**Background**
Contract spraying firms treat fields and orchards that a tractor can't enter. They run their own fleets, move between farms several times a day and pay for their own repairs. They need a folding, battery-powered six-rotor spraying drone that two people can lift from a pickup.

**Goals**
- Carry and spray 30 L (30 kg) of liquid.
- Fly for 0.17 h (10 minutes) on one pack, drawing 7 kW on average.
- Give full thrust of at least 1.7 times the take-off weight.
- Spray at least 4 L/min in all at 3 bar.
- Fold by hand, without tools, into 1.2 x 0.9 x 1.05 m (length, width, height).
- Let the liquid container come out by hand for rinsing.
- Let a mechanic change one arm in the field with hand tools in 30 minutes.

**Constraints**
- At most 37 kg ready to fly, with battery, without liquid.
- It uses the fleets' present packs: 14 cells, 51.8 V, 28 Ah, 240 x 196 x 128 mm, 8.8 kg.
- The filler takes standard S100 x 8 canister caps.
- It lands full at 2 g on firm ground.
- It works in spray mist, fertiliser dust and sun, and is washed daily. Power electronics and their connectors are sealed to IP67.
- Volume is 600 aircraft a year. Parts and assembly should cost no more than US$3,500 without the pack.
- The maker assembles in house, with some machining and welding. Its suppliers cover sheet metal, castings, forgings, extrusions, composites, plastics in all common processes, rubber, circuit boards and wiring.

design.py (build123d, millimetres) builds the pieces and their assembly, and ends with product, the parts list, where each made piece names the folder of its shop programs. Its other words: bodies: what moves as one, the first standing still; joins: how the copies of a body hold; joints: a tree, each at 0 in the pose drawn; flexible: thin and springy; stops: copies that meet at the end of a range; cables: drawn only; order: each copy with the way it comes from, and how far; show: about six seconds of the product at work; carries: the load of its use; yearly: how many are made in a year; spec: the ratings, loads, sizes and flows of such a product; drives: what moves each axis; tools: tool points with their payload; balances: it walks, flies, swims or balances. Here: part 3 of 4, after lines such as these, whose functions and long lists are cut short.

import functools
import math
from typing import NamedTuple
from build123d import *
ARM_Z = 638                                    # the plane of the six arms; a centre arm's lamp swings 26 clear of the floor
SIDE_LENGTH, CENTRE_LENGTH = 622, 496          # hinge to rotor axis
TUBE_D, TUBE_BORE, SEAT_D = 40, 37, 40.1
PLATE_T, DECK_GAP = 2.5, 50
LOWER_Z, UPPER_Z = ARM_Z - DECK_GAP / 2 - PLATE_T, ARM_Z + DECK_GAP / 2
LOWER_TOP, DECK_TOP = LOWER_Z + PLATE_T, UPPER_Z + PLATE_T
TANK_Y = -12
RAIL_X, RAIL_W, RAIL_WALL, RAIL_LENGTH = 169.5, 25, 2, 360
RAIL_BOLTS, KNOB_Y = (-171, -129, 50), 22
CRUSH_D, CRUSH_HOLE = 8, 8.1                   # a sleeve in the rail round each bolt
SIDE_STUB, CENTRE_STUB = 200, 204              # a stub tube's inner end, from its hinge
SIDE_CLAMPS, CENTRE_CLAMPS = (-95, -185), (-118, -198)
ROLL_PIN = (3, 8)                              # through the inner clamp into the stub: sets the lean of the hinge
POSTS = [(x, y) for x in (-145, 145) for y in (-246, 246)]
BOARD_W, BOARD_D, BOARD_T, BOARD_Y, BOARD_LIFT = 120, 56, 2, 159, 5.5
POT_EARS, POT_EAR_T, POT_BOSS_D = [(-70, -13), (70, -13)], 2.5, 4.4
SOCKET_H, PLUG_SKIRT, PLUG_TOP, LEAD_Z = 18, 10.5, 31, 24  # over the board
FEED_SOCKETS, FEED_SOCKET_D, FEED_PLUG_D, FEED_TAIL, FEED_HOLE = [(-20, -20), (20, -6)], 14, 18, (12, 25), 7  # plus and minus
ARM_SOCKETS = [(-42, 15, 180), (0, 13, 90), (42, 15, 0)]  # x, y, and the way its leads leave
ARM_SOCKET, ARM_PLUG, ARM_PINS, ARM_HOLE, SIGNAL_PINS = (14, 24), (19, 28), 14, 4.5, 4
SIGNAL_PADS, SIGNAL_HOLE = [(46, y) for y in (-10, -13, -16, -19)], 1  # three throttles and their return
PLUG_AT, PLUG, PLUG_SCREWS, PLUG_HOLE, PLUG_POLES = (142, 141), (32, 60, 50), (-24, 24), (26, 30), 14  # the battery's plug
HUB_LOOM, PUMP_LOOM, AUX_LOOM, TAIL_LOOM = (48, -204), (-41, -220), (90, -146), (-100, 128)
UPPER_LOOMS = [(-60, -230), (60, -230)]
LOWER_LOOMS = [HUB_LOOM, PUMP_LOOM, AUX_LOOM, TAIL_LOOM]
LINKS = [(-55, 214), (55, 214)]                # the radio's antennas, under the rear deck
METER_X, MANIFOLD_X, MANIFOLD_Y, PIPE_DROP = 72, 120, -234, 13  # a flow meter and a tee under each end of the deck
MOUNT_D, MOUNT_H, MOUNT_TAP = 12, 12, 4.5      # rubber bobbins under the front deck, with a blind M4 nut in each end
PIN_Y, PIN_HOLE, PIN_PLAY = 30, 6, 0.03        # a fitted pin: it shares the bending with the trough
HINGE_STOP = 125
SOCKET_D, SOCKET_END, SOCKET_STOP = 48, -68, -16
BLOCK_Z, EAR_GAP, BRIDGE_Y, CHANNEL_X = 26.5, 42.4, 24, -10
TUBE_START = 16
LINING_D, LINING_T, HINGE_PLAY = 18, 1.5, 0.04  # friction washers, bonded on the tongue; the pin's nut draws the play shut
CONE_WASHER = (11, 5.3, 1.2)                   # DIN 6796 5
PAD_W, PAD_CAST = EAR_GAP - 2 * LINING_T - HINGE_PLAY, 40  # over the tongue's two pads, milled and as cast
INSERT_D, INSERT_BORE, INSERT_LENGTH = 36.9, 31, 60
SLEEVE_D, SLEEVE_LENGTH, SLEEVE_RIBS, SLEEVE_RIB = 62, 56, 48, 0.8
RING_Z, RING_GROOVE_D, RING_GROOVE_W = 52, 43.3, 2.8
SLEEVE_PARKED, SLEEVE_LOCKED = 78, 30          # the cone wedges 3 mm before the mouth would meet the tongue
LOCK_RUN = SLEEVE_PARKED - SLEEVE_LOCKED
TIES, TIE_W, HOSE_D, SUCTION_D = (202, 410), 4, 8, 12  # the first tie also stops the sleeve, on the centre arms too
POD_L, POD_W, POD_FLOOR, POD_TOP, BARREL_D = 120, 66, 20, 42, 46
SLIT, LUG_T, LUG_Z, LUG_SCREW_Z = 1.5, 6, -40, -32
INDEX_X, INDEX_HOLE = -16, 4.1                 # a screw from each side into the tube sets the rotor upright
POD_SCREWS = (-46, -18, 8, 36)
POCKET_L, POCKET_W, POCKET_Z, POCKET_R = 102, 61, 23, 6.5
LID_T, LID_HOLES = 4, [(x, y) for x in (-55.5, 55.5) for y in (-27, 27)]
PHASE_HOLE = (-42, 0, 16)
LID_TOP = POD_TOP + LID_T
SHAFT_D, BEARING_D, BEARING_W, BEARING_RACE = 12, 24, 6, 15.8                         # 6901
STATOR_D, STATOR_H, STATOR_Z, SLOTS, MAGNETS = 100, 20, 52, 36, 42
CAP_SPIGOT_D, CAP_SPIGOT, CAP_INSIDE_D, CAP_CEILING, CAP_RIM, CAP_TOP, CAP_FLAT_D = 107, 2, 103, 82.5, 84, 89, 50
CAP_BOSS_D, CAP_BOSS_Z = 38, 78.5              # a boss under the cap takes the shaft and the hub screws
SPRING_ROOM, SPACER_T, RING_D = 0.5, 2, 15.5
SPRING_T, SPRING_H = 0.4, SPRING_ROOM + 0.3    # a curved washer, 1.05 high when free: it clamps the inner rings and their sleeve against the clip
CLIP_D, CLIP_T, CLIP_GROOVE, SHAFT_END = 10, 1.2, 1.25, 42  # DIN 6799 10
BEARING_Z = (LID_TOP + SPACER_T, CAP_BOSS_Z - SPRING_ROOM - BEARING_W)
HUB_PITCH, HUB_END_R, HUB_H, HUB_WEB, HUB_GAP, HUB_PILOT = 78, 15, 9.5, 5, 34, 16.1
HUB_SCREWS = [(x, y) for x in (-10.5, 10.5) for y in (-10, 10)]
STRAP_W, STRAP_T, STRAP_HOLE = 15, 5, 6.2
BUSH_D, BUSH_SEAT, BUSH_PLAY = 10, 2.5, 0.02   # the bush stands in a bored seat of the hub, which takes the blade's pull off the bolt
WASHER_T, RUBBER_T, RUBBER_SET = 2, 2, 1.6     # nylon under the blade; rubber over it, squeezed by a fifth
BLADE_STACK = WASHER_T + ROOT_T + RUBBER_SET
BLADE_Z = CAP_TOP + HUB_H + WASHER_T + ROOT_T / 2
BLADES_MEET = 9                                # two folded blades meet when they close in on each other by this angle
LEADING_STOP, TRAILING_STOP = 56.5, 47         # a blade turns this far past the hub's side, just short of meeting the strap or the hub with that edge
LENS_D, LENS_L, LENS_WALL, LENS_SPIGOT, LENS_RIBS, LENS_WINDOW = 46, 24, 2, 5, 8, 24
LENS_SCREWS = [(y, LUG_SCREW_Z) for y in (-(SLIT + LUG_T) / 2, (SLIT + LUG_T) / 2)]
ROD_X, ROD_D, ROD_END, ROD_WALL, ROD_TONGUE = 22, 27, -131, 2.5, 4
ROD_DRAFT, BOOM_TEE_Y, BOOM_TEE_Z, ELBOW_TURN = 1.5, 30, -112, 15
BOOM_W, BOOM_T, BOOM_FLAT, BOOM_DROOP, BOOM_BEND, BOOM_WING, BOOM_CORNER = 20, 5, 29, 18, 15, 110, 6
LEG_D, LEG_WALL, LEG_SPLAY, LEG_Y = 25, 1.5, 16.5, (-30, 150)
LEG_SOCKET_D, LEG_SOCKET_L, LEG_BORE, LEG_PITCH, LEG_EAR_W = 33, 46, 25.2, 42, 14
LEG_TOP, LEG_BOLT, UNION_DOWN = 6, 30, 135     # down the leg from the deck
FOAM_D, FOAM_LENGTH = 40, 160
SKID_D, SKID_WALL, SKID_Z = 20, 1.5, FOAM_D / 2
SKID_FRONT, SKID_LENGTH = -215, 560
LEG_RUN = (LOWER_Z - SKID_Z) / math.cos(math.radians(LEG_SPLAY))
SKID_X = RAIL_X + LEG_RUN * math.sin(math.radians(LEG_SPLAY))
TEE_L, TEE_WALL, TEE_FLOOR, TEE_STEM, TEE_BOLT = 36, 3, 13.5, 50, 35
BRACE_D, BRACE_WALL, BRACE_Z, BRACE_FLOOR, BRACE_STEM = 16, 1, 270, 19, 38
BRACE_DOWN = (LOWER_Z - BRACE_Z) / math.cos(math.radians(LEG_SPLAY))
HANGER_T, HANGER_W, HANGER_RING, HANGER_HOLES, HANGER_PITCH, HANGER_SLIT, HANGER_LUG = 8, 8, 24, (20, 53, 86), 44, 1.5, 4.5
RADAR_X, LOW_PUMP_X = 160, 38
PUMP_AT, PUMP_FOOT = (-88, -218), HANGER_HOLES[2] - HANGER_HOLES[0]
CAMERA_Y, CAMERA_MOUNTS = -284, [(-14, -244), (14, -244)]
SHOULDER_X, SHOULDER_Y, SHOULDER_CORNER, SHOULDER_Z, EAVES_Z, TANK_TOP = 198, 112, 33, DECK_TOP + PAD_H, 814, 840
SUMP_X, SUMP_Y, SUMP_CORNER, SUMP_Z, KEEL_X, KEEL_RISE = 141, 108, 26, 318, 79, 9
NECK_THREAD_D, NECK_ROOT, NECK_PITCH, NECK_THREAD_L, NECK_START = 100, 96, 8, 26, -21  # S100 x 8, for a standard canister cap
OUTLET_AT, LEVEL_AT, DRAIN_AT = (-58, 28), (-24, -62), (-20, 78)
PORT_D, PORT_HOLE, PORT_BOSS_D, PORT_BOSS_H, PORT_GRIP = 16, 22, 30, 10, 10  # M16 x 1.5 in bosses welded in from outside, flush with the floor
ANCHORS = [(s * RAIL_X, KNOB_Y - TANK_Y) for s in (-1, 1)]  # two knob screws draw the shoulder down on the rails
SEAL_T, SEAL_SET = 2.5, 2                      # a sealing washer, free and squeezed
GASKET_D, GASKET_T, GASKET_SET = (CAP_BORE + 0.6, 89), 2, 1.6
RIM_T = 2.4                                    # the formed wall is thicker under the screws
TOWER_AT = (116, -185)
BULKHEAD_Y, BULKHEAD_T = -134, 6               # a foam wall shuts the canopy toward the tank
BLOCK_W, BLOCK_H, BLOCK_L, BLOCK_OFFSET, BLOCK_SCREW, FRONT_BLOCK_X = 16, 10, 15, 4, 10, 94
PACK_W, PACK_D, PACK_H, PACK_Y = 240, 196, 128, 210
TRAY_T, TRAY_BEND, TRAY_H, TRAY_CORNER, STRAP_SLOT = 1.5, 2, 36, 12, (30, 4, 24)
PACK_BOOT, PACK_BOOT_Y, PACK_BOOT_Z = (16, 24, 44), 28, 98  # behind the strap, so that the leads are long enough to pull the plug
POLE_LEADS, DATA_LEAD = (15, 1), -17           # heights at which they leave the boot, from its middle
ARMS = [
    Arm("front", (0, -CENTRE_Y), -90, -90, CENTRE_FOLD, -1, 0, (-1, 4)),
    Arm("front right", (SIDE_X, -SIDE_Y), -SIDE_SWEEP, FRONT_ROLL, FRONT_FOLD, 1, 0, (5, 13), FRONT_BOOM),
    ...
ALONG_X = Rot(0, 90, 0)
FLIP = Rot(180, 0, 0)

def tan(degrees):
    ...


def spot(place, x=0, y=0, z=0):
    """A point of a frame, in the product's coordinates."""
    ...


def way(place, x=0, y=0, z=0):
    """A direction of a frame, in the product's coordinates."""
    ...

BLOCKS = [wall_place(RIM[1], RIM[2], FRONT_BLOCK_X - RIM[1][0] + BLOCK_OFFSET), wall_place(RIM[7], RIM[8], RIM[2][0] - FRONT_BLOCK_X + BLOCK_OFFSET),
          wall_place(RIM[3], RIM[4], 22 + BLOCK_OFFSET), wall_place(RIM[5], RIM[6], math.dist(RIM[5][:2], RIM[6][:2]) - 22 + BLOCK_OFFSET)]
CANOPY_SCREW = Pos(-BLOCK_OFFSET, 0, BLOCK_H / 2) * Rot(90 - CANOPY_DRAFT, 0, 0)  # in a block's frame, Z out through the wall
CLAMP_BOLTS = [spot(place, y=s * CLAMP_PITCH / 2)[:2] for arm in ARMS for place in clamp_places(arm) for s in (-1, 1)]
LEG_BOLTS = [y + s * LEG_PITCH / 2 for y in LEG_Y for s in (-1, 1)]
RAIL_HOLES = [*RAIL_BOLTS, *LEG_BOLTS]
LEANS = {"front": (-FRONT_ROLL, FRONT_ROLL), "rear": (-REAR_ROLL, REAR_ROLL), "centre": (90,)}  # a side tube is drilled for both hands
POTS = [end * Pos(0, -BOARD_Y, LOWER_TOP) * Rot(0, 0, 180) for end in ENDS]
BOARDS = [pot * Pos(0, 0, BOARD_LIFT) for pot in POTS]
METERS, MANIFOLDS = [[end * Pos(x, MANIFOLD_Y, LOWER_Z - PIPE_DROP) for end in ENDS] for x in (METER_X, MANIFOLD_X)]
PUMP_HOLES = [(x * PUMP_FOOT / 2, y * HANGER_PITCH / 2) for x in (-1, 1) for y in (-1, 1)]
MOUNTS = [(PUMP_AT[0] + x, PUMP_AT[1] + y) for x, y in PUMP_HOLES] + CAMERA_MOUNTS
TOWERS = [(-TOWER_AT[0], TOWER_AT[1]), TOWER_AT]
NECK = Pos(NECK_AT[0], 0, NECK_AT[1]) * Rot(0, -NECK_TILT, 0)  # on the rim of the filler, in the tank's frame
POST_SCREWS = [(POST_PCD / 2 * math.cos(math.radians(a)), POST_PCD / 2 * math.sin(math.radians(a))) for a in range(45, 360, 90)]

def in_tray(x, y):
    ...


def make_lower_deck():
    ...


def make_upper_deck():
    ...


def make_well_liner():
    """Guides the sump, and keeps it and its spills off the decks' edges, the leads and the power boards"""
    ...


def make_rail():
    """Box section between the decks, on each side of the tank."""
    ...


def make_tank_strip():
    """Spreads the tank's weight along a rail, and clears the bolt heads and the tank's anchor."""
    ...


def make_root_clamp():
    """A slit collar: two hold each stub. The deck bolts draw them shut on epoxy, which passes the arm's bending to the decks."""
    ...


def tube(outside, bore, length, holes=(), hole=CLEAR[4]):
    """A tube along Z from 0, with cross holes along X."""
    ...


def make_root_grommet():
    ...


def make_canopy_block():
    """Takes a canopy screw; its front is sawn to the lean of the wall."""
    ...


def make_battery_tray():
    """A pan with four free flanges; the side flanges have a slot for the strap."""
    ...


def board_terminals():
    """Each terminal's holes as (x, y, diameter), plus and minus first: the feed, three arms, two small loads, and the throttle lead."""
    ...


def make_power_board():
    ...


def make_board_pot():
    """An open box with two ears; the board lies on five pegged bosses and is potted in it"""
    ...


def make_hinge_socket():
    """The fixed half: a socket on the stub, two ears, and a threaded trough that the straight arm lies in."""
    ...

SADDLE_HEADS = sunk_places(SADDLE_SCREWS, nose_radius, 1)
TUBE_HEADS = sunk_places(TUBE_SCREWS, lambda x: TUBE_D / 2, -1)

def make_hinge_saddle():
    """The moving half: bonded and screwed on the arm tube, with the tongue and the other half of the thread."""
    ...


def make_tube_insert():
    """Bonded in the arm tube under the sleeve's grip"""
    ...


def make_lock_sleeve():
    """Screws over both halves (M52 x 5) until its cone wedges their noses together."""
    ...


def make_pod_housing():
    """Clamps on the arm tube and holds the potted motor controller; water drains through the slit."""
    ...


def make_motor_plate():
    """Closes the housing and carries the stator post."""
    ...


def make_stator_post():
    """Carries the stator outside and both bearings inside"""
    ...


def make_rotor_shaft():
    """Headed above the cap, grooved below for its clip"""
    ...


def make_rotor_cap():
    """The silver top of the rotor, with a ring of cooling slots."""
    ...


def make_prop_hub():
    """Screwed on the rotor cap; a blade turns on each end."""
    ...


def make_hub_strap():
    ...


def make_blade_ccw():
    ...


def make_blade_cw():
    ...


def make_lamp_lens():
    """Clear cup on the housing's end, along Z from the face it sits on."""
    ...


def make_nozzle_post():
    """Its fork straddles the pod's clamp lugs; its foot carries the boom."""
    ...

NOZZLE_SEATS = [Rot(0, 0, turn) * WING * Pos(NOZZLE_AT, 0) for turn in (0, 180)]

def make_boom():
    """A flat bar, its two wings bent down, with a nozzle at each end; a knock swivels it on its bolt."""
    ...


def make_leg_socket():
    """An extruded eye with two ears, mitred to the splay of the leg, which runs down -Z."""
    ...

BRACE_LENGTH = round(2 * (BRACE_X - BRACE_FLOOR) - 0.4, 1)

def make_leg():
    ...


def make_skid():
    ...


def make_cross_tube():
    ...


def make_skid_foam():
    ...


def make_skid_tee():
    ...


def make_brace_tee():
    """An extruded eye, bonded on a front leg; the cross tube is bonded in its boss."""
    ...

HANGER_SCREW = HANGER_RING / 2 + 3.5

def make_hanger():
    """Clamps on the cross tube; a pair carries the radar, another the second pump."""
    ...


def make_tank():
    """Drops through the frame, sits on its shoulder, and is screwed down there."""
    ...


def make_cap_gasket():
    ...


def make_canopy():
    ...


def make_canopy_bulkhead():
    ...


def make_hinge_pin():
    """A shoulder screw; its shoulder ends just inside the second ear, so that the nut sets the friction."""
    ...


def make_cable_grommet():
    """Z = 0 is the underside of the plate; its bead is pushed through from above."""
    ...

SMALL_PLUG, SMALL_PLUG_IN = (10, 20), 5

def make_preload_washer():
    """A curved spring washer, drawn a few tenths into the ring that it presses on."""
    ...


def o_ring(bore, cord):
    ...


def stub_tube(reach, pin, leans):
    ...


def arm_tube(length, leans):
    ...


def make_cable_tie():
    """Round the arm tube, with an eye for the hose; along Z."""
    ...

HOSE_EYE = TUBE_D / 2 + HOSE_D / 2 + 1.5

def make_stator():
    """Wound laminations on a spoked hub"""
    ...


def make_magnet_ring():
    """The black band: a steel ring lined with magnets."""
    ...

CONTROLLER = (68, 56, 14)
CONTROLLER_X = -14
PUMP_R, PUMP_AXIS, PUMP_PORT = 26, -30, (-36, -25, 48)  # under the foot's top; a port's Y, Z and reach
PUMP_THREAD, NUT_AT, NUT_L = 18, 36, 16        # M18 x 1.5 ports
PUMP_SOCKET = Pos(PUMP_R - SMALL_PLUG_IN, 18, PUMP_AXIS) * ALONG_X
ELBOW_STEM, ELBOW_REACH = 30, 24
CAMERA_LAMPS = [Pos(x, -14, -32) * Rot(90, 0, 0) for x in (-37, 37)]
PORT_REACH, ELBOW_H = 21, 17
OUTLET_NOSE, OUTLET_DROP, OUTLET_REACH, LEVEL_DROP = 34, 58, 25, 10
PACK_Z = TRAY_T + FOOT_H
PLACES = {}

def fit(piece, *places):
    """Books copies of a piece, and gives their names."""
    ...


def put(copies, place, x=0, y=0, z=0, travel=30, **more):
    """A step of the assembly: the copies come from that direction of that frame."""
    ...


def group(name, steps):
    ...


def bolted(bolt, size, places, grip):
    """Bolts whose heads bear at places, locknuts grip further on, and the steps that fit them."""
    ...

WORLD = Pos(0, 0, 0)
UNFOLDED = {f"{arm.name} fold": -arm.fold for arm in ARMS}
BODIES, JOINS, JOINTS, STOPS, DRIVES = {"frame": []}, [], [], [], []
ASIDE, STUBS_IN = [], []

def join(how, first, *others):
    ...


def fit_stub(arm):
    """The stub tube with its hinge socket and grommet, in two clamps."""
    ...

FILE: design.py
def fit_motor(arm):
    """The motor on its plate; gives the copies that stand still. The bearings are pressed in by their outer rings, and the shaft slides through them."""
    pod, rotor, name = arm.pod, arm.rotor, arm.name
    plate, post, stator = fit("Motor plate", pod * Pos(0, 0, POD_TOP)), fit("Stator post", pod), fit("Stator", pod)
    post_screws = fit("Countersunk screw M3x10", *[pod * Pos(x, y, POD_TOP) * FLIP for x, y in POST_SCREWS])
    outer, inner = [fit(piece, *[pod * Pos(0, 0, z) for z in BEARING_Z]) for piece in ("Bearing outer ring", "Bearing inner ring")]
    cap, band, shaft, spring = fit("Rotor cap", rotor), fit("Magnet ring", rotor), fit("Rotor shaft", rotor), fit("Bearing spring washer", rotor * Pos(0, 0, CAP_BOSS_Z - SPRING_H))
    spacer, clip = fit("Shaft spacer", rotor * Pos(0, 0, LID_TOP)), fit("Shaft clip", rotor * Pos(0, 0, LID_TOP - CLIP_T))
    sleeve = fit("Bearing sleeve", rotor * Pos(0, 0, BEARING_Z[0] + BEARING_W))
    join("glue", post, stator)
    join("press", post, outer)
    join("glue", cap, band)
    join("press", shaft, cap)
    BODIES[f"{name} rotor"] = cap + band + shaft + spring + inner + sleeve + spacer + clip
    ASIDE.append(group(f"{name} bell", [{"put": cap}, put(shaft, pod, z=1, travel=55), put(band, pod, z=-1, travel=45), put(spring, pod, z=-1, travel=50)]))
    ASIDE.append(group(f"{name} motor", [{"put": post}, put([outer[0], inner[0]], pod, z=-1, travel=15), put(sleeve, pod, z=1, travel=30), put([outer[1], inner[1]], pod, z=1, travel=15), put(stator, pod, z=1, travel=40),
                                         put([f"@{name} bell"], pod, z=1, travel=50), put(spacer, pod, z=-1, travel=10), put(clip, rotor, x=-1, travel=20),
                                         put(plate, pod, z=-1, travel=10), put(post_screws, pod, z=-1, travel=15)]))
    JOINTS.append({"name": f"{name} rotor", "type": "hinge", "on": f"{name} arm", "moves": f"{name} rotor", "at": spot(pod, z=STATOR_Z), "axis": way(pod, z=arm.hand), "after": UNFOLDED})
    DRIVES.append({"joint": f"{name} rotor", "by": stator + band, "rated": 5, "peak": 11, "speed": 24000, "brake": False})
    return plate + post + stator + post_screws + outer


def fit_propeller(arm):
    """Hub, two blades and strap; gives the steps that put them on the rotor."""
    rotor, name, seat = arm.rotor, arm.name, CAP_TOP + HUB_H
    top = seat + BLADE_STACK
    hub, screws = fit("Prop hub", rotor * Pos(0, 0, CAP_TOP)), fit("Cap screw M4x12", *[rotor * Pos(x, y, CAP_TOP + HUB_WEB) for x, y in HUB_SCREWS])
    bushes, under, over, bolts = [fit(piece, *[arm.pivot(k) * Pos(0, 0, z) for k in (0, 1)])
                                  for piece, z in (("Blade bush", seat - BUSH_SEAT), ("Blade washer", seat), ("Blade friction washer", top - RUBBER_T), ("Cap screw M6x35", top + STRAP_T))]
    blades = fit("Blade CCW" if arm.hand > 0 else "Blade CW", arm.blade(0), arm.blade(1))
    strap = fit("Hub strap", rotor * Pos(0, 0, top))
    BODIES[f"{name} rotor"] += hub + screws + bushes + under + over + strap + bolts
    for k in (0, 1):
        BODIES[f"{name} blade {k + 1}"] = [blades[k]]
        stop = LEADING_STOP if arm.hand == 1 - 2 * k else TRAILING_STOP
        JOINTS.append({"name": f"{name} blade {k + 1}", "type": "hinge", "on": f"{name} rotor", "moves": f"{name} blade {k + 1}", "at": spot(arm.pivot(k), z=BLADE_Z),
                       "axis": way(rotor, z=1 - 2 * k), "range": [arm.blades[1] - arm.blades[0] - BLADES_MEET, 180 + stop + (2 * k - 1) * (arm.blades[k] - arm.hub)], "after": {f"{name} fold": -arm.fold}, "holds_by": [over[k], blades[k]]})
    return [put(copies, rotor, z=1, travel=40) for copies in (hub, screws, bushes, under, blades[:1], blades[1:], over, strap, bolts)]


def lug_place(arm, x):
    """On the pod's near clamp lug; Z looks out along the screw."""
    return arm.pod * Pos(x, -SLIT / 2 - LUG_T, LUG_SCREW_Z) * Rot(90, 0, 0)


def boom_place(arm):
    return arm.pod * Pos(ROD_X, 0, ROD_END - BOOM_T) * Rot(0, 0, arm.boom)


def boom_tee_place(arm):
    return arm.pod * Pos(ROD_X, 0) * Rot(0, 0, arm.boom) * Pos(0, BOOM_TEE_Y, BOOM_TEE_Z)


def elbow_places(arm):
    return [boom_place(arm) * seat * Pos(0, 0, BOOM_T) * Rot(0, 0, turn) for seat, turn in zip(NOZZLE_SEATS, (-ELBOW_TURN, ELBOW_TURN))]


def fit_boom(arm):
    """Post, boom and two nozzles under a side pod."""
    place, name = boom_place(arm), arm.name
    post, boom, tee = fit("Nozzle post", arm.pod * Pos(ROD_X, 0)), fit("Boom", place), fit("Boom tee", boom_tee_place(arm))
    fixing, bolting = bolted("Cap screw M5x18", 5, [place * Pos(0, 0, BOOM_T + 4)], BOOM_T + 4)
    bolting[0]["travel"] = 115
    seats = [place * seat for seat in NOZZLE_SEATS]
    nozzles, caps, elbows = fit("Nozzle", *seats), fit("Nozzle cap", *seats), fit("Hose elbow", *elbow_places(arm))
    join("clamp", post, tee)
    steps = [{"put": post}, put(tee, place, z=-1), put(boom, place, z=-1, travel=10), *bolting]
    for seat, nozzle, cap, elbow in zip(seats, nozzles, caps, elbows):
        steps += [put([nozzle], seat, z=-1, travel=20), put([elbow], seat, z=1, travel=15), put([cap], seat, z=-1, travel=15)]
        join("press", [nozzle], [cap])
    ASIDE.append(group(f"{name} boom", steps))
    return post + boom + tee + fixing + nozzles + caps + elbows

def fit_arm(arm, socket):
    """The folding part of an arm, from the saddle to the lamp."""
    stub, swung, pod, name = arm.stub, arm.swung, arm.pod, arm.name
    tube_, saddle, insert = fit(f"{arm.kind} arm tube", swung), fit("Hinge saddle", swung), fit("Tube insert", swung)
    saddle_screws, tube_screws = [fit(piece, *[swung * head for head in heads]) for piece, heads in (("Countersunk screw M3x8", SADDLE_HEADS), ("Countersunk screw M3x5", TUBE_HEADS))]
    sleeve_place = swung * Pos(SLEEVE_PARKED, 0) * ALONG_X
    sleeve, seal = fit("Lock sleeve", sleeve_place), fit("Sleeve O-ring", sleeve_place * Pos(0, 0, RING_Z))
    ties = fit("Cable tie", *[pod * Pos(x - arm.length, 0) * ALONG_X for x in (TIES if arm.side else TIES[:1])])
    housing, controller = fit("Pod housing", pod), fit("Motor controller", pod * Pos(CONTROLLER_X, 0, POCKET_Z))
    lens_place = pod * Pos(POD_L / 2, 0) * ALONG_X
    lens, lamp = fit("Lamp lens", lens_place), fit("Lamp board", lens_place * Pos(0, 0, -LENS_SPIGOT - 2))
    lens_screws = fit("Button screw M3x8", *[lens_place * Pos(-z, y, LENS_WALL + 0.4) for y, z in LENS_SCREWS])
    linings = fit("Hinge friction washer", *[swung * Pos(0, PIN_Y) * side * Pos(0, 0, PAD_W / 2) for side in (WORLD, FLIP)])
    index_screws = fit("Button screw M4x6", *[pod * Pos(INDEX_X, 0) * Rot(turn, 0, 0) * Pos(0, 0, BARREL_D / 2) for turn in (90, -90)])
    clamp_screws = fit("Cap screw M4x14", *[lug_place(arm, x) for x in (POD_SCREWS[:2] if arm.side else POD_SCREWS)])
    lid_screws = fit("Button screw M4x12", *[pod * Pos(x, y, LID_TOP) for x, y in LID_HOLES])
    JOINTS.append({"name": f"{name} fold", "type": "hinge", "on": "frame", "moves": f"{name} arm", "at": spot(stub, y=PIN_Y), "axis": way(stub, z=1), "range": [-arm.fold, HINGE_STOP - arm.fold]})
    fold = JOINTS[-1]
    if arm.name == "front":  # its last degrees lie between the nozzles of the folded rear arms
        fold["after"] = {joint: UNFOLDED[joint] for joint in ("rear right fold", "rear left fold")}
    motor = fit_motor(arm)
    join("glue", tube_, saddle, insert)
    join("glue", saddle, linings)
    join("clamp", tube_, housing, ties)
    join("glue", housing, controller)
    join("glue", lens, lamp)
    BODIES[f"{name} arm"] = tube_ + saddle + linings + insert + saddle_screws + tube_screws + ties + housing + controller + lens + lamp + lens_screws + index_screws + clamp_screws + lid_screws + motor
    BODIES[f"{name} sleeve"] = sleeve + seal
    ASIDE.append(group(f"{name} lock", [{"put": sleeve}, put(seal, swung, x=1, travel=10)]))
    ASIDE.append(group(f"{name} lamp", [{"put": lens}, put(lamp, pod, x=-1, travel=10)]))
    steps = [{"put": tube_}, put(insert, swung, x=-1, travel=65), put(saddle, swung, y=1, travel=25), put(saddle_screws, swung, y=1, travel=15), put(tube_screws, swung, y=-1, travel=15),
             put(linings[:1], swung, z=1, travel=5), put(linings[1:], swung, z=-1, travel=5), put([f"@{name} lock"], swung, x=1, travel=arm.length), put(ties, swung, x=1, travel=arm.length),
             put(housing, pod, x=1, travel=95), put(index_screws[:1], pod, y=-1, travel=12), put(index_screws[1:], pod, y=1, travel=12), put(clamp_screws, pod, y=-1, travel=25),
             put(controller, pod, z=1, travel=25), put([f"@{name} lamp"], pod, x=1, travel=15), put(lens_screws, pod, x=1, travel=15),
             put([f"@{name} motor"], pod, z=1, travel=10), put(lid_screws, pod, z=1, travel=55), *fit_propeller(arm)]
    if arm.side:
        post_screws = fit("Cap screw M4x22", *[lug_place(arm, x) * Pos(0, 0, ROD_TONGUE) for x in POD_SCREWS[2:]])
        post_sleeves = fit("Post sleeve", *[lug_place(arm, x) for x in POD_SCREWS[2:]])
        BODIES[f"{name} arm"] += fit_boom(arm) + post_sleeves + post_screws
        steps += [put([f"@{name} boom"], pod, z=-1, travel=25), put(post_sleeves, pod, y=-1, travel=10), put(post_screws, pod, y=-1, travel=25)]
    ASIDE.append(group(f"{name} arm", steps))
    head = stub * Pos(0, PIN_Y) * (FLIP if 90 < arm.roll < 270 else WORLD) * Pos(0, 0, BLOCK_Z)
    cone = fit("Hinge spring washer", head * Pos(0, 0, -2 * BLOCK_Z) * FLIP)
    _, (pin_in, nut_on) = bolted("Hinge pin", 5, [head], 2 * BLOCK_Z + CONE_WASHER[2])
    fold["holds_by"] = [linings[0], socket[0]]  # the nut sets about 13 N m; a folded arm carried at 30 degrees asks 8.5; in flight the sleeve holds it
    STOPS.append({"joint": f"{name} fold", "at": -arm.fold, "between": [tube_[0], socket[0]]})
    JOINTS.append({"name": f"{name} lock", "type": "turn-slide", "on": f"{name} arm", "moves": f"{name} sleeve", "at": spot(sleeve_place), "axis": way(swung, x=1),
                   "range": [-LOCK_RUN, TIES[0] - SLEEVE_PARKED - SLEEVE_LENGTH], "after": {f"{name} fold": -arm.fold}, "holds_by": [seal[0], tube_[0]]})
    if arm.side and arm.at[1] < 0:  # it is lowered beside the tank
        way_in = {"put": [f"@{name} arm"], "path": [[round(40 * v, 2) for v in way(stub, x=1)], [0, 0, 350]]}
    else:
        way_in = put([f"@{name} arm"], swung if arm.side else stub, x=1, travel=300)
    return [way_in, pin_in, put(cone, head, z=-1, travel=14), nut_on]


def leg_place(side, y):
    """Under the deck; Z runs up the leg."""
    return Pos(side * RAIL_X, y, LOWER_Z) * Rot(0, 0, 0 if side > 0 else 180) * Rot(0, -LEG_SPLAY, 0)


UNION = leg_place(1, LEG_Y[0]) * Pos(-BOOM_TEE_Y, 0, -UNION_DOWN) * Rot(0, 0, 90)  # steadies the second pump's hose


def fit_gear_side(side):
    """A skid with its two legs."""
    skid_place = Pos(side * SKID_X, SKID_FRONT, SKID_Z) * Rot(0, -side * LEG_SPLAY, 0) * Rot(-90, 0, 0)
    skid = fit("Skid", skid_place)
    foams = fit("Skid foam", *[skid_place * Pos(0, 0, z) for z in (0, SKID_LENGTH - FOAM_LENGTH)])
    legs = [leg_place(side, y) for y in LEG_Y]
    tees = fit("Skid tee", *[leg * Pos(0, 0, -LEG_RUN) for leg in legs])
    join("glue", skid, foams)
    steps = [{"put": skid}, put(tees[:1], WORLD, y=-1, travel=230), put(tees[1:], WORLD, y=1, travel=230), put(foams[:1], WORLD, y=-1, travel=170), put(foams[1:], WORLD, y=1, travel=170)]
    tubes = fit("Leg", *[leg * Pos(0, 0, TEE_FLOOR - LEG_RUN) for leg in legs])
    brace_tee = fit("Brace tee", legs[0] * Pos(0, 0, -BRACE_DOWN))
    sockets = fit("Leg socket", *legs)
    join("glue", tubes[:1], brace_tee)
    across = lambda down, size: [leg * Pos(0, 0, -down) * ALONG_X * Pos(0, 0, size / 2) for leg in legs]
    steps += [put(tubes, legs[0], z=1, travel=45), put(brace_tee, legs[0], z=1, travel=390)]
    if side > 0:
        union = fit("Leg union", UNION)
        join("clamp", tubes[:1], union)
        steps.append(put(union, legs[0], z=1, travel=UNION_DOWN + 10))
    steps.append(put(sockets, legs[0], z=1, travel=50))
    for bolt, down, size in (("Button screw M4x35", LEG_RUN, SKID_D + 2 * TEE_WALL + 1), ("Button screw M4x40", LEG_RUN - TEE_BOLT, LEG_D + 2 * TEE_WALL + 1), ("Button screw M4x40", LEG_BOLT, LEG_SOCKET_D)):
        steps += bolted(bolt, 4, across(down, size), size)[1]
    ASIDE.append(group(f"gear {'right' if side > 0 else 'left'}", steps))
    return brace_tee


# ---- centre frame
lower_deck, upper_deck = fit("Lower deck", Pos(0, 0, LOWER_Z)), fit("Upper deck", Pos(0, 0, UPPER_Z))
BODIES["frame"] += lower_deck
rails = fit("Rail", *[Pos(s * RAIL_X, 0, ARM_Z) for s in (-1, 1)])
crush_sleeves = fit("Rail sleeve", *[Pos(s * RAIL_X, y, LOWER_TOP + RAIL_WALL) for s in (-1, 1) for y in RAIL_HOLES])
lower_grommets, upper_grommets = [fit("Cable grommet", *[Pos(x, y, z) for x, y in looms]) for looms, z in ((LOWER_LOOMS, LOWER_Z), (UPPER_LOOMS, UPPER_Z))]
posts = fit("Deck standoff", *[Pos(x, y, LOWER_TOP) for x, y in POSTS])
blocks = fit("Canopy block", *BLOCKS)
under_screws = fit("Button screw M3x8", *[Pos(x, y, LOWER_Z) * FLIP for x, y in POSTS])
under_screws += fit("Button screw M3x12", *[block * Pos(BLOCK_OFFSET, BLOCK_SCREW, -PLATE_T) * FLIP for block in BLOCKS])
ARM_PLUGS = [[board * Pos(x, y, BOARD_T) * Rot(0, 0, turn) for x, y, turn in ARM_SOCKETS] for board in BOARDS]
FEED_PLUGS = [[Pos(*spot(board, x, y, BOARD_T)) for x, y in FEED_SOCKETS] for board in BOARDS]  # all four tails look toward the battery's plug
BOARDS_IN, ARMS_PLUGGED = [], []
for pot_place, board_place, arm_places, feed_places in zip(POTS, BOARDS, ARM_PLUGS, FEED_PLUGS):
    pot, board, resin = fit("Board pot", pot_place), fit("Power board", board_place), fit("Potting", pot_place)
    sockets = fit("Arm socket", *arm_places) + fit("Feed socket", *feed_places)
    arm_plugs, feed_plugs = fit("Arm plug", *arm_places), fit("Feed plug", *feed_places)
    join("solder", board, sockets)
    join("glue", resin, pot, board)
    for socket, mate in zip(sockets[len(arm_plugs):], feed_plugs):
        join("press", [socket], [mate])  # its contact spring and seal grip all round
    ASIDE.append(group(board[0], [{"put": board}, put(sockets, WORLD, z=1)]))
    ASIDE.append(group(pot[0], [{"put": pot}, put([f"@{board[0]}"], WORLD, z=1), {"put": resin, "in_place": "poured"}]))
    pot_bolting = bolted("Button screw M4x12", 4, [pot_place * Pos(x, y, POT_EAR_T) for x, y in POT_EARS], POT_EAR_T + PLATE_T)[1]
    BOARDS_IN += [put([f"@{pot[0]}"], WORLD, z=1), *pot_bolting, put(feed_plugs, WORLD, z=1)]
    ARMS_PLUGGED.append(put(arm_plugs, WORLD, z=1, travel=45))  # through the hatch
links, link_nuts = [fit(piece, *[Pos(x, y, z) for x, y in LINKS]) for piece, z in (("Link antenna", LOWER_Z), ("Antenna nut", LOWER_TOP))]
mounts = fit("Rubber mount", *[Pos(x, y, LOWER_Z - MOUNT_H) for x, y in MOUNTS])
mount_screws = fit("Button screw M4x6", *[Pos(x, y, LOWER_TOP) for x, y in MOUNTS])
SOCKETS = [fit_stub(arm) for arm in ARMS]
antennas = fit("RTK antenna", *[Pos(x, y, DECK_TOP) for x, y in TOWERS])
antenna_screws = fit("Button screw M3x8", *[Pos(x, y, UPPER_Z) * FLIP for x, y in TOWERS])
post_screws = fit("Button screw M3x8", *[Pos(x, y, DECK_TOP) for x, y in POSTS])
TRAY = Pos(0, PACK_Y, DECK_TOP)
tray = fit("Battery tray", TRAY)
liner = fit("Well liner", Pos(0, TANK_Y, DECK_TOP))
join("glue", upper_deck, liner)
deck_grip = DECK_TOP - LOWER_Z
deck_bolting = bolted("Cap screw M5x65", 5, [Pos(x, y, DECK_TOP) for x, y in CLAMP_BOLTS if not in_tray(x, y)], deck_grip)[1]
deck_bolting += bolted("Cap screw M5x65", 5, [Pos(x, y, DECK_TOP + TRAY_T) for x, y in CLAMP_BOLTS if in_tray(x, y)], deck_grip + TRAY_T)[1]
deck_bolting += bolted("Cap screw M5x65", 5, [Pos(s * RAIL_X, y, DECK_TOP) for s in (-1, 1) for y in RAIL_BOLTS], deck_grip)[1]

# ---- landing gear, with the radar and the second pump on the cross tube
brace_tees = fit_gear_side(-1) + fit_gear_side(1)
BRACE = Pos(0, LEG_Y[0], BRACE_Z)
cross_tube = fit("Cross tube", BRACE * ALONG_X * Pos(0, 0, -BRACE_LENGTH / 2))
join("glue", cross_tube, brace_tees)
RADAR_HANGERS = [BRACE * Pos(RADAR_X + s * HANGER_PITCH / 2, 0) * Rot(90, 0, 0) * Rot(0, -90, 0) for s in (-1, 1)]
PUMP_HANGERS = [BRACE * Pos(LOW_PUMP_X + s * HANGER_PITCH / 2, 0) * Rot(180, 0, 0) * Rot(0, -90, 0) for s in (-1, 1)]
hangers = fit("Hanger", *RADAR_HANGERS, *PUMP_HANGERS)
hanger_screws = fit("Cap screw M3x10", *[h * Pos(HANGER_SLIT / 2 + HANGER_LUG, HANGER_SCREW) * ALONG_X for h in RADAR_HANGERS + PUMP_HANGERS])
join("clamp", cross_tube, hangers)
RADAR_AT = BRACE * Pos(RADAR_X, -HANGER_W / 2, -HANGER_HOLES[1]) * Rot(90, 0, 0)
radar = fit("Radar", RADAR_AT)
radar_screws = fit("Button screw M4x20", *[RADAR_AT * Pos(s * HANGER_PITCH / 2, HANGER_HOLES[1] - y, 12) for s in (-1, 1) for y in HANGER_HOLES[1:]])
leg_bolts = fit("Cap screw M5x65", *[Pos(s * RAIL_X, y, DECK_TOP) for s in (-1, 1) for y in LEG_BOLTS])

# ---- pumps and camera
PUMPS = [Pos(*PUMP_AT, LOWER_Z - MOUNT_H), BRACE * Pos(LOW_PUMP_X, HANGER_HOLES[0] + PUMP_FOOT / 2, -HANGER_W / 2) * Rot(0, 0, -90)]
pumps = fit("Pump", *PUMPS)
pump_screws = [fit(piece, *[pump * Pos(x, y, -3) * FLIP for x, y in PUMP_HOLES]) for piece, pump in zip(("Button screw M4x6", "Button screw M4x10"), PUMPS)]
PORTS = [[pump * Pos(0, *PUMP_PORT[:2]) * Rot(0, s * 90, 0) for s in (-1, 1)] for pump in PUMPS]
PUMP_PLUGS = [pump * PUMP_SOCKET for pump in PUMPS]
PUMPS_ON = []
for pump, screws, ports, plug_place in zip(pumps, pump_screws, PORTS, PUMP_PLUGS):
    nuts = [fit(piece, port * Pos(0, 0, NUT_AT)) for piece, port in zip(("Inlet nut", "Port nut"), ports)]
    pump_plug = fit("Auxiliary plug", plug_place)
    join("press", [pump], pump_plug)
    PUMPS_ON.append([put([pump], WORLD, z=-1), put(screws, WORLD, z=-1, travel=70), *[put(nut, port, z=1, travel=16) for nut, port in zip(nuts, ports)], put(pump_plug, plug_place, z=1, travel=10)])
INLET_ELBOW = PORTS[0][0] * Pos(0, 0, PUMP_PORT[2]) * Rot(0, 0, 120)  # its hose leaves back and down
inlet_elbow = fit("Suction elbow", INLET_ELBOW)
join("press", ["Inlet nut-1"], inlet_elbow)  # the nut's cone grips the stem all round
PUMPS_ON[0].append(put(inlet_elbow, INLET_ELBOW, z=1, travel=10))
CAMERA = Pos(0, CAMERA_Y, LOWER_Z - MOUNT_H)
camera, camera_lamps = fit("Camera", CAMERA), fit("Camera lamp", *[CAMERA * lamp for lamp in CAMERA_LAMPS])
join("glue", camera, camera_lamps)
camera_screws = fit("Button screw M4x6", *[Pos(x, y, LOWER_Z - MOUNT_H - 2) * FLIP for x, y in CAMERA_MOUNTS])
meters, manifolds = fit("Flow meter", *METERS), fit("Deck tee", *MANIFOLDS)
fitting_screws = fit("Button screw M3x10", *[fitting * Pos(0, 0, PIPE_DROP + PLATE_T) for fitting in METERS + MANIFOLDS])

# ---- avionics on foam tape under the canopy
MODULES = {"Flight controller": ((0, -240, 0), (73, 54, 18)), "Receiver": ((0, -240, 18), (62, 44, 16)), "Power module": ((-104, -232, 0), (40, 36, 14)), "CAN hub": ((104, -232, 0), (40, 36, 14))}
autopilot, receiver, power_module, can_hub = [fit(name, Pos(0, 0, DECK_TOP) * Pos(*at)) for name, (at, size) in MODULES.items()]
join("glue", upper_deck, autopilot, power_module, can_hub)  # the foam tape isn't drawn
join("glue", autopilot, receiver)
bulkhead = fit("Canopy bulkhead", Pos(0, BULKHEAD_Y))
join("glue", upper_deck, bulkhead)
plug = fit("Battery plug", Pos(*PLUG_AT, DECK_TOP))
plug_screws = fit("Button screw M3x8", *[Pos(PLUG_AT[0], PLUG_AT[1] + y, UPPER_Z) * FLIP for y in PLUG_SCREWS])
canopy = fit("Canopy", WORLD)
canopy_screws = fit("Button screw M3x8", *[block * CANOPY_SCREW * Pos(0, 0, RIM_T) for block in BLOCKS])

# ---- tank and battery
TANK = Pos(0, TANK_Y)
CAP = TANK * NECK * Pos(0, 0, GASKET_SET)
tank, strainer = fit("Tank", TANK), fit("Filler strainer", TANK * NECK)
SUMP_PORTS = [TANK * Pos(x, y, SUMP_Z - PORT_BOSS_H) for x, y in (OUTLET_AT, LEVEL_AT, DRAIN_AT)]
bosses, port_seals = [fit(piece, *[place * Pos(0, 0, z) for place in SUMP_PORTS]) for piece, z in (("Sump boss", PORT_BOSS_H), ("Sealing washer", -SEAL_SET))]
outlet, level_switch, drain = [fit(piece, place) for piece, place in zip(("Tank outlet", "Level switch", "Drain plug"), SUMP_PORTS)]
LEVEL_PLUG = SUMP_PORTS[1] * Pos(0, 0, SMALL_PLUG_IN - LEVEL_DROP) * FLIP
coupling, level_plug = fit("Suction coupling", SUMP_PORTS[0]), fit("Auxiliary plug", LEVEL_PLUG)
anchors = fit("Tank anchor", *[TANK * Pos(x, y, SHOULDER_Z) for x, y in ANCHORS])
knobs = fit("Tank screw", *[TANK * Pos(x, y, LOWER_Z) * FLIP for x, y in ANCHORS])
join("weld", tank, bosses, anchors)
join("press", level_switch, level_plug)
cap, gasket, vent = fit("Filler cap", CAP), fit("Cap gasket", CAP * Pos(0, 0, -GASKET_T)), fit("Cap vent", CAP)
tank_strips = fit("Tank strip", *[Pos(s * RAIL_X, TANK_Y, DECK_TOP) for s in (-1, 1)])
pack_pads = fit("Rubber pad", *[TRAY * Pos(x, y, PACK_Z) for x in (-85, 85) for y in (-56, 56)])
battery, strap = fit("Battery", TRAY * Pos(0, 0, PACK_Z)), fit("Battery strap", TRAY)
join("rests", strainer, tank)
join("glue", upper_deck, tank_strips)
join("glue", tray, pack_pads)
join("rests", battery, pack_pads)
join("tie", strap, tray, battery)  # hook and loop, drawn shut through the slots
join("press", cap, vent, gasket)
BODIES["cap"] = cap + gasket + vent
JOINTS.append({"name": "cap", "type": "screw", "on": "frame", "moves": "cap", "at": spot(CAP), "axis": way(CAP, z=1), "pitch": NECK_PITCH, "range": [0, 1440], "comes_out": True})

ARMS_ON = [fit_arm(arm, socket) for arm, socket in zip(ARMS, SOCKETS)]

# A screw in a tapped hole gets medium threadlocker; where it touches plastic, which the liquid would crack, it has a dry nylon patch instead
# Bolts through tubes are pins, done up only snug under their locknuts
ORDER = [
    *ASIDE,
    group("upper deck", [{"put": upper_deck}, put(upper_grommets + antennas + plug, WORLD, z=1), put(antenna_screws + plug_screws, WORLD, z=-1)]),
    group("brace", [{"put": cross_tube}, put(hangers, WORLD, x=1, travel=260), put(hanger_screws[:2], RADAR_HANGERS[0], x=1), put(hanger_screws[2:], PUMP_HANGERS[0], x=1),
                    put(radar, WORLD, y=-1), put(radar_screws, WORLD, y=-1), *PUMPS_ON[1]]),
    group("gear", [{"put": ["@gear left"]}, put(["@brace"], WORLD, x=1, travel=40), put(["@gear right"], WORLD, x=1, travel=40)]),
    group("tank", [{"put": tank}, put(bosses + anchors, WORLD, z=-1), put(port_seals, WORLD, z=-1), put(outlet + level_switch + drain, WORLD, z=-1, travel=50), put(strainer, CAP, z=1, travel=70)]),
    group("cap", [{"put": cap + vent}, put(gasket, CAP, z=-1)]),
    {"put": lower_deck}, put(lower_grommets + posts + blocks, WORLD, z=1), put(under_screws + links, WORLD, z=-1), put(link_nuts, WORLD, z=1), *BOARDS_IN,
    put(mounts + meters + manifolds, WORLD, z=-1), put(mount_screws + fitting_screws, WORLD, z=1), put(rails, WORLD, z=1, travel=60), put(crush_sleeves, WORLD, z=1, travel=60), *STUBS_IN,
    put(["@upper deck"], WORLD, z=1), put(post_screws, WORLD, z=1), put(tray, WORLD, z=1), *deck_bolting, put(liner, WORLD, z=1, travel=70),
    put(["@gear"], WORLD, z=-1), put(leg_bolts, WORLD, z=1, travel=80),
    *PUMPS_ON[0], put(camera + camera_lamps, WORLD, z=-1), put(camera_screws, WORLD, z=-1, travel=60),
    put(autopilot + power_module + can_hub + bulkhead + tank_strips + pack_pads, WORLD, z=1), put(receiver, WORLD, z=1),
    put(["@tank"], WORLD, z=1, travel=480), put(knobs, WORLD, z=-1, travel=70), put(coupling + level_plug, WORLD, z=-1, travel=25), put(["@cap"], CAP, z=1, lead=NECK_PITCH, at=spot(CAP)),
    # An arm's leads are drawn through its stub, and their crimped contacts are clicked into the plug at the hatch
    *ARMS_ON[2], *ARMS_ON[4], *ARMS_ON[3], ARMS_PLUGGED[1], put(battery, WORLD, z=1, travel=60), {"put": strap, "in_place": "threaded"},
    *ARMS_ON[1], *ARMS_ON[5], *ARMS_ON[0], ARMS_PLUGGED[0], put(canopy, WORLD, z=1, travel=160),
    *[put([name], block * CANOPY_SCREW, z=1, travel=12) for name, block in zip(canopy_screws, BLOCKS)],
]


# ================================================================ cables and hoses
MAIN_D, FEED_D, ARM_D, PHASE_D, AUX_D, SIGNAL_D, COAX_D, LAMP_D = 12, 8.5, 4.5, 4.5, 4, 3, 2.5, 1.5  # over the insulation
POLES, HOSE = ("red rubber", "black rubber"), "clear"
CABLES = []


def run(body, size, *corners):
    """Stations of a cable along corners, each rounded to three diameters."""
    points = [Vector(corner) for corner in corners]
    ways = [(b - a).normalized() for a, b in zip(points, points[1:])]
    stations = [(points[0], ways[0])]
    for point, before, after in zip(points[1:], ways, ways[1:]):
        reach = 3 * size * tan(before.get_angle(after) / 2)
        stations += [(point - before * reach, before), (point + after * reach, after)]
    stations.append((points[-1], ways[-1]))
    kept = [s for s, last in zip(stations, [None] + stations) if last is None or (s[0] - last[0]).length > 0.5]
    return [[body, [round(v, 2) for v in point], [round(v, 4) for v in heading]] for point, heading in kept]


def lay(size, finish, *runs):
    CABLES.append({"d": size, "finish": finish, "through": sum(runs, [])})


def fixed(size, finish, *corners):
    lay(size, finish, run("frame", size, *corners))


def spots(place, *points):
    return [spot(place, *point) for point in points]


# ---- battery to plug, and from the plug a pair of leads to each board
PAD_Z = LOWER_TOP + BOARD_LIFT + BOARD_T
TAIL_Z, OVER_POT, BOOT_Z = PAD_Z + LEAD_Z + 0.5, PAD_Z + 14, DECK_TOP + PACK_Z + PACK_BOOT_Z
DUCT_X = RAIL_X - (RAIL_W + FEED_D) / 2  # the liner, a rail and the decks make a shut duct on each side
LANE_Y = 146                             # between the liner and the inner clamps


def from_the_pack(y, height):
    """Forward along the pack's side, and down into the plug."""
    z = BOOT_Z + height
    return [((PACK_W + PACK_BOOT[0]) / 2, PACK_Y + PACK_BOOT_Y, z), (PLUG_AT[0], y, z), (PLUG_AT[0], y, DECK_TOP + PLUG[2])]


def to_the_tail(plug):
    return spots(plug, (FEED_TAIL[1] + 20, 0, LEAD_Z + 0.5), (FEED_TAIL[1], 0, LEAD_Z + 0.5))


for k, (finish, low, high) in enumerate(zip(POLES, (634, 623), (654, TAIL_Z))):
    x, y = PLUG_AT[0], PLUG_AT[1] + (k - 0.5) * PLUG_POLES
    fixed(MAIN_D, finish, *from_the_pack(y, POLE_LEADS[k]))
    fixed(FEED_D, finish, (x - 6, y, DECK_TOP), (x - 6, y, 636), *to_the_tail(FEED_PLUGS[1][k]))
    fixed(FEED_D, finish, (x + 6, y, DECK_TOP), (x + 6, y, low), (DUCT_X, 95, low), (DUCT_X, -139 - 10 * k, high), (90, -139 - 10 * k, TAIL_Z), *to_the_tail(FEED_PLUGS[0][k]))


# ---- the arms
def down_the_arm(arm, size, lane, start):
    """From start into the stub, past its bolts, round the hinge pin, and up into the controller."""
    stub, swung, pod, entry = arm.stub, arm.swung, arm.pod, POCKET_Z + CONTROLLER[2] / 2
    inside = run("frame", size, *start, *spots(stub, (SOCKET_END - 10, 12, lane), (-4, 13, lane)))
    outside = run(f"{arm.name} arm", size, *spots(swung, (4, 13, lane), (TUBE_START + 4, 10, lane), (TUBE_START + INSERT_LENGTH, 9, 1.6 * lane)),
                  *spots(pod, (-POD_L, 1.6 * lane, 0), (40, lane, 0), (40, lane, entry), (CONTROLLER_X + CONTROLLER[0] / 2, lane, entry)))
    return inside + outside


def from_the_plug(arm, y):
    """Out of the arm's plug and into the mouth of its stub."""
    plug = min(sum(ARM_PLUGS, []), key=lambda place: (place.position - arm.level.position).length)
    mouth = spot(arm.level, 15 - (SIDE_STUB if arm.side else CENTRE_STUB), y, 5)
    return [*spots(plug, (ARM_PLUG[0] / 2, y, LEAD_Z), (ARM_PLUG[0] / 2 + 8, y, LEAD_Z)), mouth]


for arm in ARMS:
    lanes = (4.6, 0, -4.6) if 90 < arm.roll < 270 else (-4.6, 0, 4.6)
    for size, finish, s, lane in zip((ARM_D, SIGNAL_D, ARM_D), (POLES[0], "grey rubber", POLES[1]), (-1, 0, 1), lanes):
        lay(size, finish, down_the_arm(arm, size, lane, from_the_plug(arm, s * ARM_PINS / 2)))
    body, lead_out = f"{arm.name} arm", CONTROLLER_X + CONTROLLER[0] / 2
    for y in (-4.6, 0, 4.6):
        lay(PHASE_D, POLES[1], run(body, PHASE_D, *spots(arm.pod, (PHASE_HOLE[0], y, POCKET_Z + CONTROLLER[2]), (PHASE_HOLE[0], y, STATOR_Z - 2.5))))
    for finish, y in zip(POLES, (-8.5, 8.5)):
        lay(LAMP_D, finish, run(body, LAMP_D, *spots(arm.pod, (lead_out, y, 27), (42, y, 27), (42, y, 8), (POD_L / 2 - LENS_SPIGOT - 2, y, 8))))

# ---- avionics
LEFT, RIGHT = [Pos(x, y) for x, y in UPPER_LOOMS]
FLANK = {name: abs(abs(at[0]) - size[0] / 2) for name, (at, size) in MODULES.items()}  # how far from the middle its sockets are
AUTOPILOT_BACK, RECEIVER_BACK = [MODULES[name][0][1] + MODULES[name][1][1] / 2 for name in ("Flight controller", "Receiver")]


def up_to(module, grommet, slot, z, height):
    """From height z between the decks, up through a grommet and into the side of a module."""
    x, y, _ = spot(grommet, *slot)
    return [(x, y, z), (x, y, DECK_TOP + height), (math.copysign(FLANK[module], x), y, DECK_TOP + height)]


def along_the_duct(side, start, z):
    """Forward through a duct, and in behind the front stub."""
    return [(side * DUCT_X, start, z), (side * DUCT_X, -LANE_Y, z), (side * 70, -LANE_Y, z), (side * 70, -200, z)]


def out_of_the_pot(board, terminal):
    """A lead whose cores are soldered in a terminal's holes, and potted."""
    holes = board_terminals()[terminal]
    x, y = [sum(hole[k] for hole in holes) / len(holes) for k in (0, 1)]
    return spots(board, (x, y, BOARD_T), (x, y, OVER_POT - PAD_Z + BOARD_T))


for terminal, z, y in ((4, 634.5, 2.5), (5, 629.5, -2.5)):  # the rear board's two fuses feed the power module's two inputs
    start = out_of_the_pot(BOARDS[1], terminal)
    fixed(AUX_D, POLES[1], *start, *along_the_duct(-1, start[0][1], z), *up_to("Power module", LEFT, (-4, y), z, 8))
fixed(AUX_D, "grey rubber", *out_of_the_pot(BOARDS[0], 6), (-60, -160, OVER_POT), *up_to("Flight controller", LEFT, (4, 2), OVER_POT, 10))
fixed(AUX_D, "grey rubber", *out_of_the_pot(BOARDS[1], 6), (SIGNAL_PADS[0][0], 116, OVER_POT), *along_the_duct(-1, 116, 624), *up_to("Flight controller", LEFT, (4, -2.5), 624, 10))
fixed(SIGNAL_D, POLES[1], *spots(METERS[1], (0, 13, 4), (0, 28, 4)), (-METER_X, 196, 582), (-METER_X, 160, 582), (*TAIL_LOOM, 590), (*TAIL_LOOM, 619), *along_the_duct(-1, TAIL_LOOM[1], 619),
      *up_to("Flight controller", LEFT, (0, -6.5), 619, 10))
fixed(SIGNAL_D, "grey rubber", *from_the_pack(PLUG_AT[1] + 19, DATA_LEAD))  # the pack's data link: cell voltages, current and charge
fixed(SIGNAL_D, "grey rubber", (*PLUG_AT, DECK_TOP), (*PLUG_AT, 615), (DUCT_X, 95, 615), (DUCT_X, -170, 615), (130, -226, 615), (100, -226, 615), *up_to("Flight controller", RIGHT, (-4, -3), 622, 10))
for s, grommet, link in zip((-1, 1), (LEFT, RIGHT), LINKS):
    fixed(COAX_D, POLES[1], (*link, LOWER_Z + 9), (*link, 660.5), (s * 68, 195, 660.5), (s * 68, 112, 660.5), *along_the_duct(s, 112, 660.5), *up_to("Receiver", grommet, (-2.5, 6.5), 652, 30))
    fixed(SIGNAL_D, POLES[1], (s * FLANK["CAN hub"], -244, DECK_TOP + 8), (s * FLANK["Flight controller"], -244, DECK_TOP + 8))
    fixed(SIGNAL_D, POLES[1], *spots(Pos(0, 0, DECK_TOP + 12), (s * (TOWER_AT[0] - 6), TOWER_AT[1]), (s * 90, TOWER_AT[1]), (s * 70, -197), (s * 15, -197), (s * 15, AUTOPILOT_BACK)))
fixed(SIGNAL_D, POLES[1], *spots(Pos(0, 0, DECK_TOP), (0, AUTOPILOT_BACK, 8), (0, -200, 8), (0, -200, 27), (0, RECEIVER_BACK, 27)))
fixed(SIGNAL_D, POLES[1], (-36, CAMERA_Y, 550), (-36, CAMERA_Y, 525), (-32, -222, 525), (-32, -212, 565), (*PUMP_LOOM, 590), (*PUMP_LOOM, 622), *up_to("Receiver", LEFT, (2.5, 6.5), 652, 23))


def plug_lead(plug, out=16):
    return spots(plug, (0, 0, SMALL_PLUG[1]), (0, 0, SMALL_PLUG[1] + out))


def pump_lead(pump):
    return spots(pump, (PUMP_R, 34, PUMP_AXIS), (PUMP_R + 20, 34, PUMP_AXIS))


def up_the_tank(x):
    """From under the sump, up its front."""
    return [(x, -128, 292), (x, -128, 525)]


# ---- each pump has a fuse of the front board to itself
for terminal, s, way_down in ((5, -1, [(0, -152, 580), *plug_lead(PUMP_PLUGS[0], 20)[::-1]]),
                              (4, 1, [(40, -143, 568), (-33, -140, 560), *up_the_tank(-33)[::-1], (40, -70, 236), *plug_lead(PUMP_PLUGS[1])[::-1]])):
    x, y = AUX_LOOM[0], AUX_LOOM[1] + 3 * s
    fixed(AUX_D, POLES[1], *out_of_the_pot(BOARDS[0], terminal), (x, y, OVER_POT), (x, y, 580 - 5 * (s + 1)), *way_down)

# ---- what the hub serves: camera lamps, pumps, level switch, flow meter and radar
HUB_WAYS = [
    [(-31, CAMERA_Y, 550), (-31, CAMERA_Y, 525), (-20, -235, 525), (20, -210, 565)],
    [*pump_lead(PUMPS[0]), (-30, -186, 556), (10, -196, 562)],
    [*pump_lead(PUMPS[1]), (56, -74, 236), *up_the_tank(-27), (20, -180, 562)],
    [*plug_lead(LEVEL_PLUG, 10), (-21, -128, 276), (-21, -128, 515), (30, -180, 556)],
    spots(METERS[0], (0, 13, -4), (0, 26, -4), (2, 32, -38), (-18, 32, -38)),
    [(RADAR_X + 10, -42, BRACE_Z - HANGER_HOLES[1] + 6), (RADAR_X + 10, -54, 295), (153, -110, 366), (108, -132, 468), (68, -170, 547)],
]
for k, start in enumerate(HUB_WAYS):
    slot = (1.5 + 3.5 * (k // 3), 3.6 * (k % 3 - 1))
    x, y = HUB_LOOM[0] + slot[0], HUB_LOOM[1] + slot[1]
    fixed(SIGNAL_D, POLES[1], *start, (x, y, 578), (x, y, 620), *up_to("CAN hub", RIGHT, slot, 652, 11 - 4 * (k // 3)))


# ---- hoses: sump, pump, flow meter, tee, arm, boom, nozzle
def port(place, out=0):
    return spot(place, z=PUMP_PORT[2] + out)


def outlet_port(way_y, out=0):
    return spot(SUMP_PORTS[0], 0, way_y * (OUTLET_REACH + out), -OUTLET_DROP)

fixed(SUCTION_D, HOSE, outlet_port(-1), outlet_port(-1, 70), (-130, -125, 246), (-235, -95, 300), (-190, -90, 490), *spots(INLET_ELBOW, (ELBOW_REACH + 40, 0, ELBOW_STEM), (ELBOW_REACH, 0, ELBOW_STEM)))
fixed(SUCTION_D, HOSE, outlet_port(1), outlet_port(1, 20), (-82, 135, 246), (4, 135, 241), port(PORTS[1][0]))
fixed(HOSE_D, HOSE, port(PORTS[0][1]), port(PORTS[0][1], 40), *spots(METERS[0], (-PORT_REACH - 12,), (-PORT_REACH,)))
fixed(HOSE_D, HOSE, port(PORTS[1][1]), port(PORTS[1][1], 115), (5, -146, 448), (140, -146, 488), *spots(UNION, (-PORT_REACH - 35,), (-PORT_REACH,)))
fixed(HOSE_D, HOSE, *spots(UNION, (PORT_REACH,), (PORT_REACH + 30,)), (156, 110, 545), (10, 220, 585), *spots(METERS[1], (-PORT_REACH - 20,), (-PORT_REACH,)))
for meter, manifold, across, (near, far) in zip(METERS, MANIFOLDS, (-132, -186), ((ARMS[1], ARMS[5]), (ARMS[4], ARMS[2]))):
    fixed(HOSE_D, HOSE, spot(meter, PORT_REACH), spot(manifold, -PORT_REACH))
    across -= MANIFOLD_Y
    for arm, start in ((near, spots(manifold, (PORT_REACH,), (PORT_REACH + 15,))),
                       (far, spots(manifold, (0, PORT_REACH), (0, across, -4), (-2 * MANIFOLD_X - 15, across, -6), (-2 * MANIFOLD_X - 40, 24, -6)))):
        tee, along = boom_tee_place(arm), arm.pod * Pos(-arm.length, 0)
        lay(HOSE_D, HOSE, run("frame", HOSE_D, *start, *spots(arm.level, (-80, 0, -44), (-35, 0, -42))),
            run(f"{arm.name} arm", HOSE_D, *spots(along, (60, 0, -42), (SLEEVE_PARKED + SLEEVE_LENGTH + 10, 0, -42), (TIES[0] - 15, 0, -HOSE_EYE), (TIES[1] + 40, 0, -HOSE_EYE)),
                spot(arm.pod, ROD_X - 100, BOOM_TEE_Y if arm.at[1] < 0 else 8, -48), *spots(tee, (0, 0, 55), (0, 0, PORT_REACH))))
        for s, elbow in zip((1, -1), elbow_places(arm)):
            lay(HOSE_D, HOSE, run(f"{arm.name} arm", HOSE_D, *spots(tee, (s * PORT_REACH,), (s * (PORT_REACH + 15),)), *spots(elbow, (-PORT_REACH - 15, 0, ELBOW_H), (-PORT_REACH, 0, ELBOW_H))))


def copies(name, piece):
    return [place * piece for place in PLACES[name]]


if __name__ == "__main__":
    assembly = Compound(children=[
        *copies("Lower deck", make_lower_deck()),  # Lower deck
        *copies("Upper deck", make_upper_deck()),  # Upper deck
        *copies("Well liner", make_well_liner()),  # Well liner
        *copies("Rail", make_rail()),  # Rail
        *copies("Root clamp", make_root_clamp()),  # Root clamp
        *copies("Root grommet", make_root_grommet()),  # Root grommet
        *copies("Canopy block", make_canopy_block()),  # Canopy block
        *copies("Battery tray", make_battery_tray()),  # Battery tray
        *copies("Power board", make_power_board()),  # Power board
        *copies("Board pot", make_board_pot()),  # Board pot
        *copies("Hinge socket", make_hinge_socket()),  # Hinge socket
        *copies("Hinge saddle", make_hinge_saddle()),  # Hinge saddle
        *copies("Tube insert", make_tube_insert()),  # Tube insert
        *copies("Lock sleeve", make_lock_sleeve()),  # Lock sleeve
        *copies("Pod housing", make_pod_housing()),  # Pod housing
        *copies("Motor plate", make_motor_plate()),  # Motor plate
        *copies("Stator post", make_stator_post()),  # Stator post
        *copies("Rotor shaft", make_rotor_shaft()),  # Rotor shaft
        *copies("Rotor cap", make_rotor_cap()),  # Rotor cap
        *copies("Prop hub", make_prop_hub()),  # Prop hub
        *copies("Hub strap", make_hub_strap()),  # Hub strap
        *copies("Blade CCW", make_blade_ccw()),  # Blade CCW
        *copies("Blade CW", make_blade_cw()),  # Blade CW
        *copies("Lamp lens", make_lamp_lens()),  # Lamp lens
        *copies("Nozzle post", make_nozzle_post()),  # Nozzle post
        *copies("Boom", make_boom()),  # Boom
        *copies("Leg socket", make_leg_socket()),  # Leg socket
        *copies("Leg", make_leg()),  # Leg
        *copies("Skid", make_skid()),  # Skid
        *copies("Cross tube", make_cross_tube()),  # Cross tube
        *copies("Skid foam", make_skid_foam()),  # Skid foam
        *copies("Skid tee", make_skid_tee()),  # Skid tee
        *copies("Brace tee", make_brace_tee()),  # Brace tee
        *copies("Hanger", make_hanger()),  # Hanger
        *copies("Tank", make_tank()),  # Tank
        *copies("Tank strip", make_tank_strip()),  # Tank strip
        *copies("Cap gasket", make_cap_gasket()),  # Cap gasket
        *copies("Canopy", make_canopy()),  # Canopy
        *copies("Canopy bulkhead", make_canopy_bulkhead()),  # Canopy bulkhead
        *copies("Side stub", stub_tube(SIDE_STUB, SIDE_CLAMPS[1], LEANS["front"])),  # Side stub
        *copies("Rear side stub", stub_tube(SIDE_STUB, SIDE_CLAMPS[1], LEANS["rear"])),  # Rear side stub
        *copies("Centre stub", stub_tube(CENTRE_STUB, CENTRE_CLAMPS[1], LEANS["centre"])),  # Centre stub
        *copies("Side arm tube", arm_tube(SIDE_LENGTH, LEANS["front"])),  # Side arm tube
        *copies("Rear side arm tube", arm_tube(SIDE_LENGTH, LEANS["rear"])),  # Rear side arm tube
        *copies("Centre arm tube", arm_tube(CENTRE_LENGTH, LEANS["centre"])),  # Centre arm tube
        *copies("Roll pin", tube(ROLL_PIN[0], 1.8, ROLL_PIN[1])),  # Roll pin
        *copies("Sleeve O-ring", o_ring(TUBE_D, 2)),  # Sleeve O-ring
        *copies("Hinge friction washer", tube(LINING_D, PIN_HOLE + 0.2, LINING_T)),  # Hinge friction washer
        *copies("Hinge spring washer", tube(*CONE_WASHER)),  # Hinge spring washer
        *copies("Hinge pin", make_hinge_pin()),  # Hinge pin
        *copies("Blade friction washer", tube(24, BUSH_D + 0.4, RUBBER_T)),  # Blade friction washer
        *copies("Rail sleeve", tube(CRUSH_D, 5.3, DECK_GAP - RAIL_WALL)),  # Rail sleeve
        *copies("Cable grommet", make_cable_grommet()),  # Cable grommet
        *copies("Cable tie", make_cable_tie()),  # Cable tie
        *copies("Stator", make_stator()),  # Stator
        *copies("Magnet ring", make_magnet_ring()),  # Magnet ring
        *copies("Bearing outer ring", tube(BEARING_D, BEARING_RACE, BEARING_W)),  # Bearing outer ring
        *copies("Bearing inner ring", tube(BEARING_RACE, SHAFT_D, BEARING_W)),  # Bearing inner ring
        *copies("Bearing spring washer", make_preload_washer()),  # Bearing spring washer
        *copies("Bearing sleeve", tube(RING_D, SHAFT_D + 0.1, BEARING_Z[1] - BEARING_Z[0] - BEARING_W)),  # Bearing sleeve
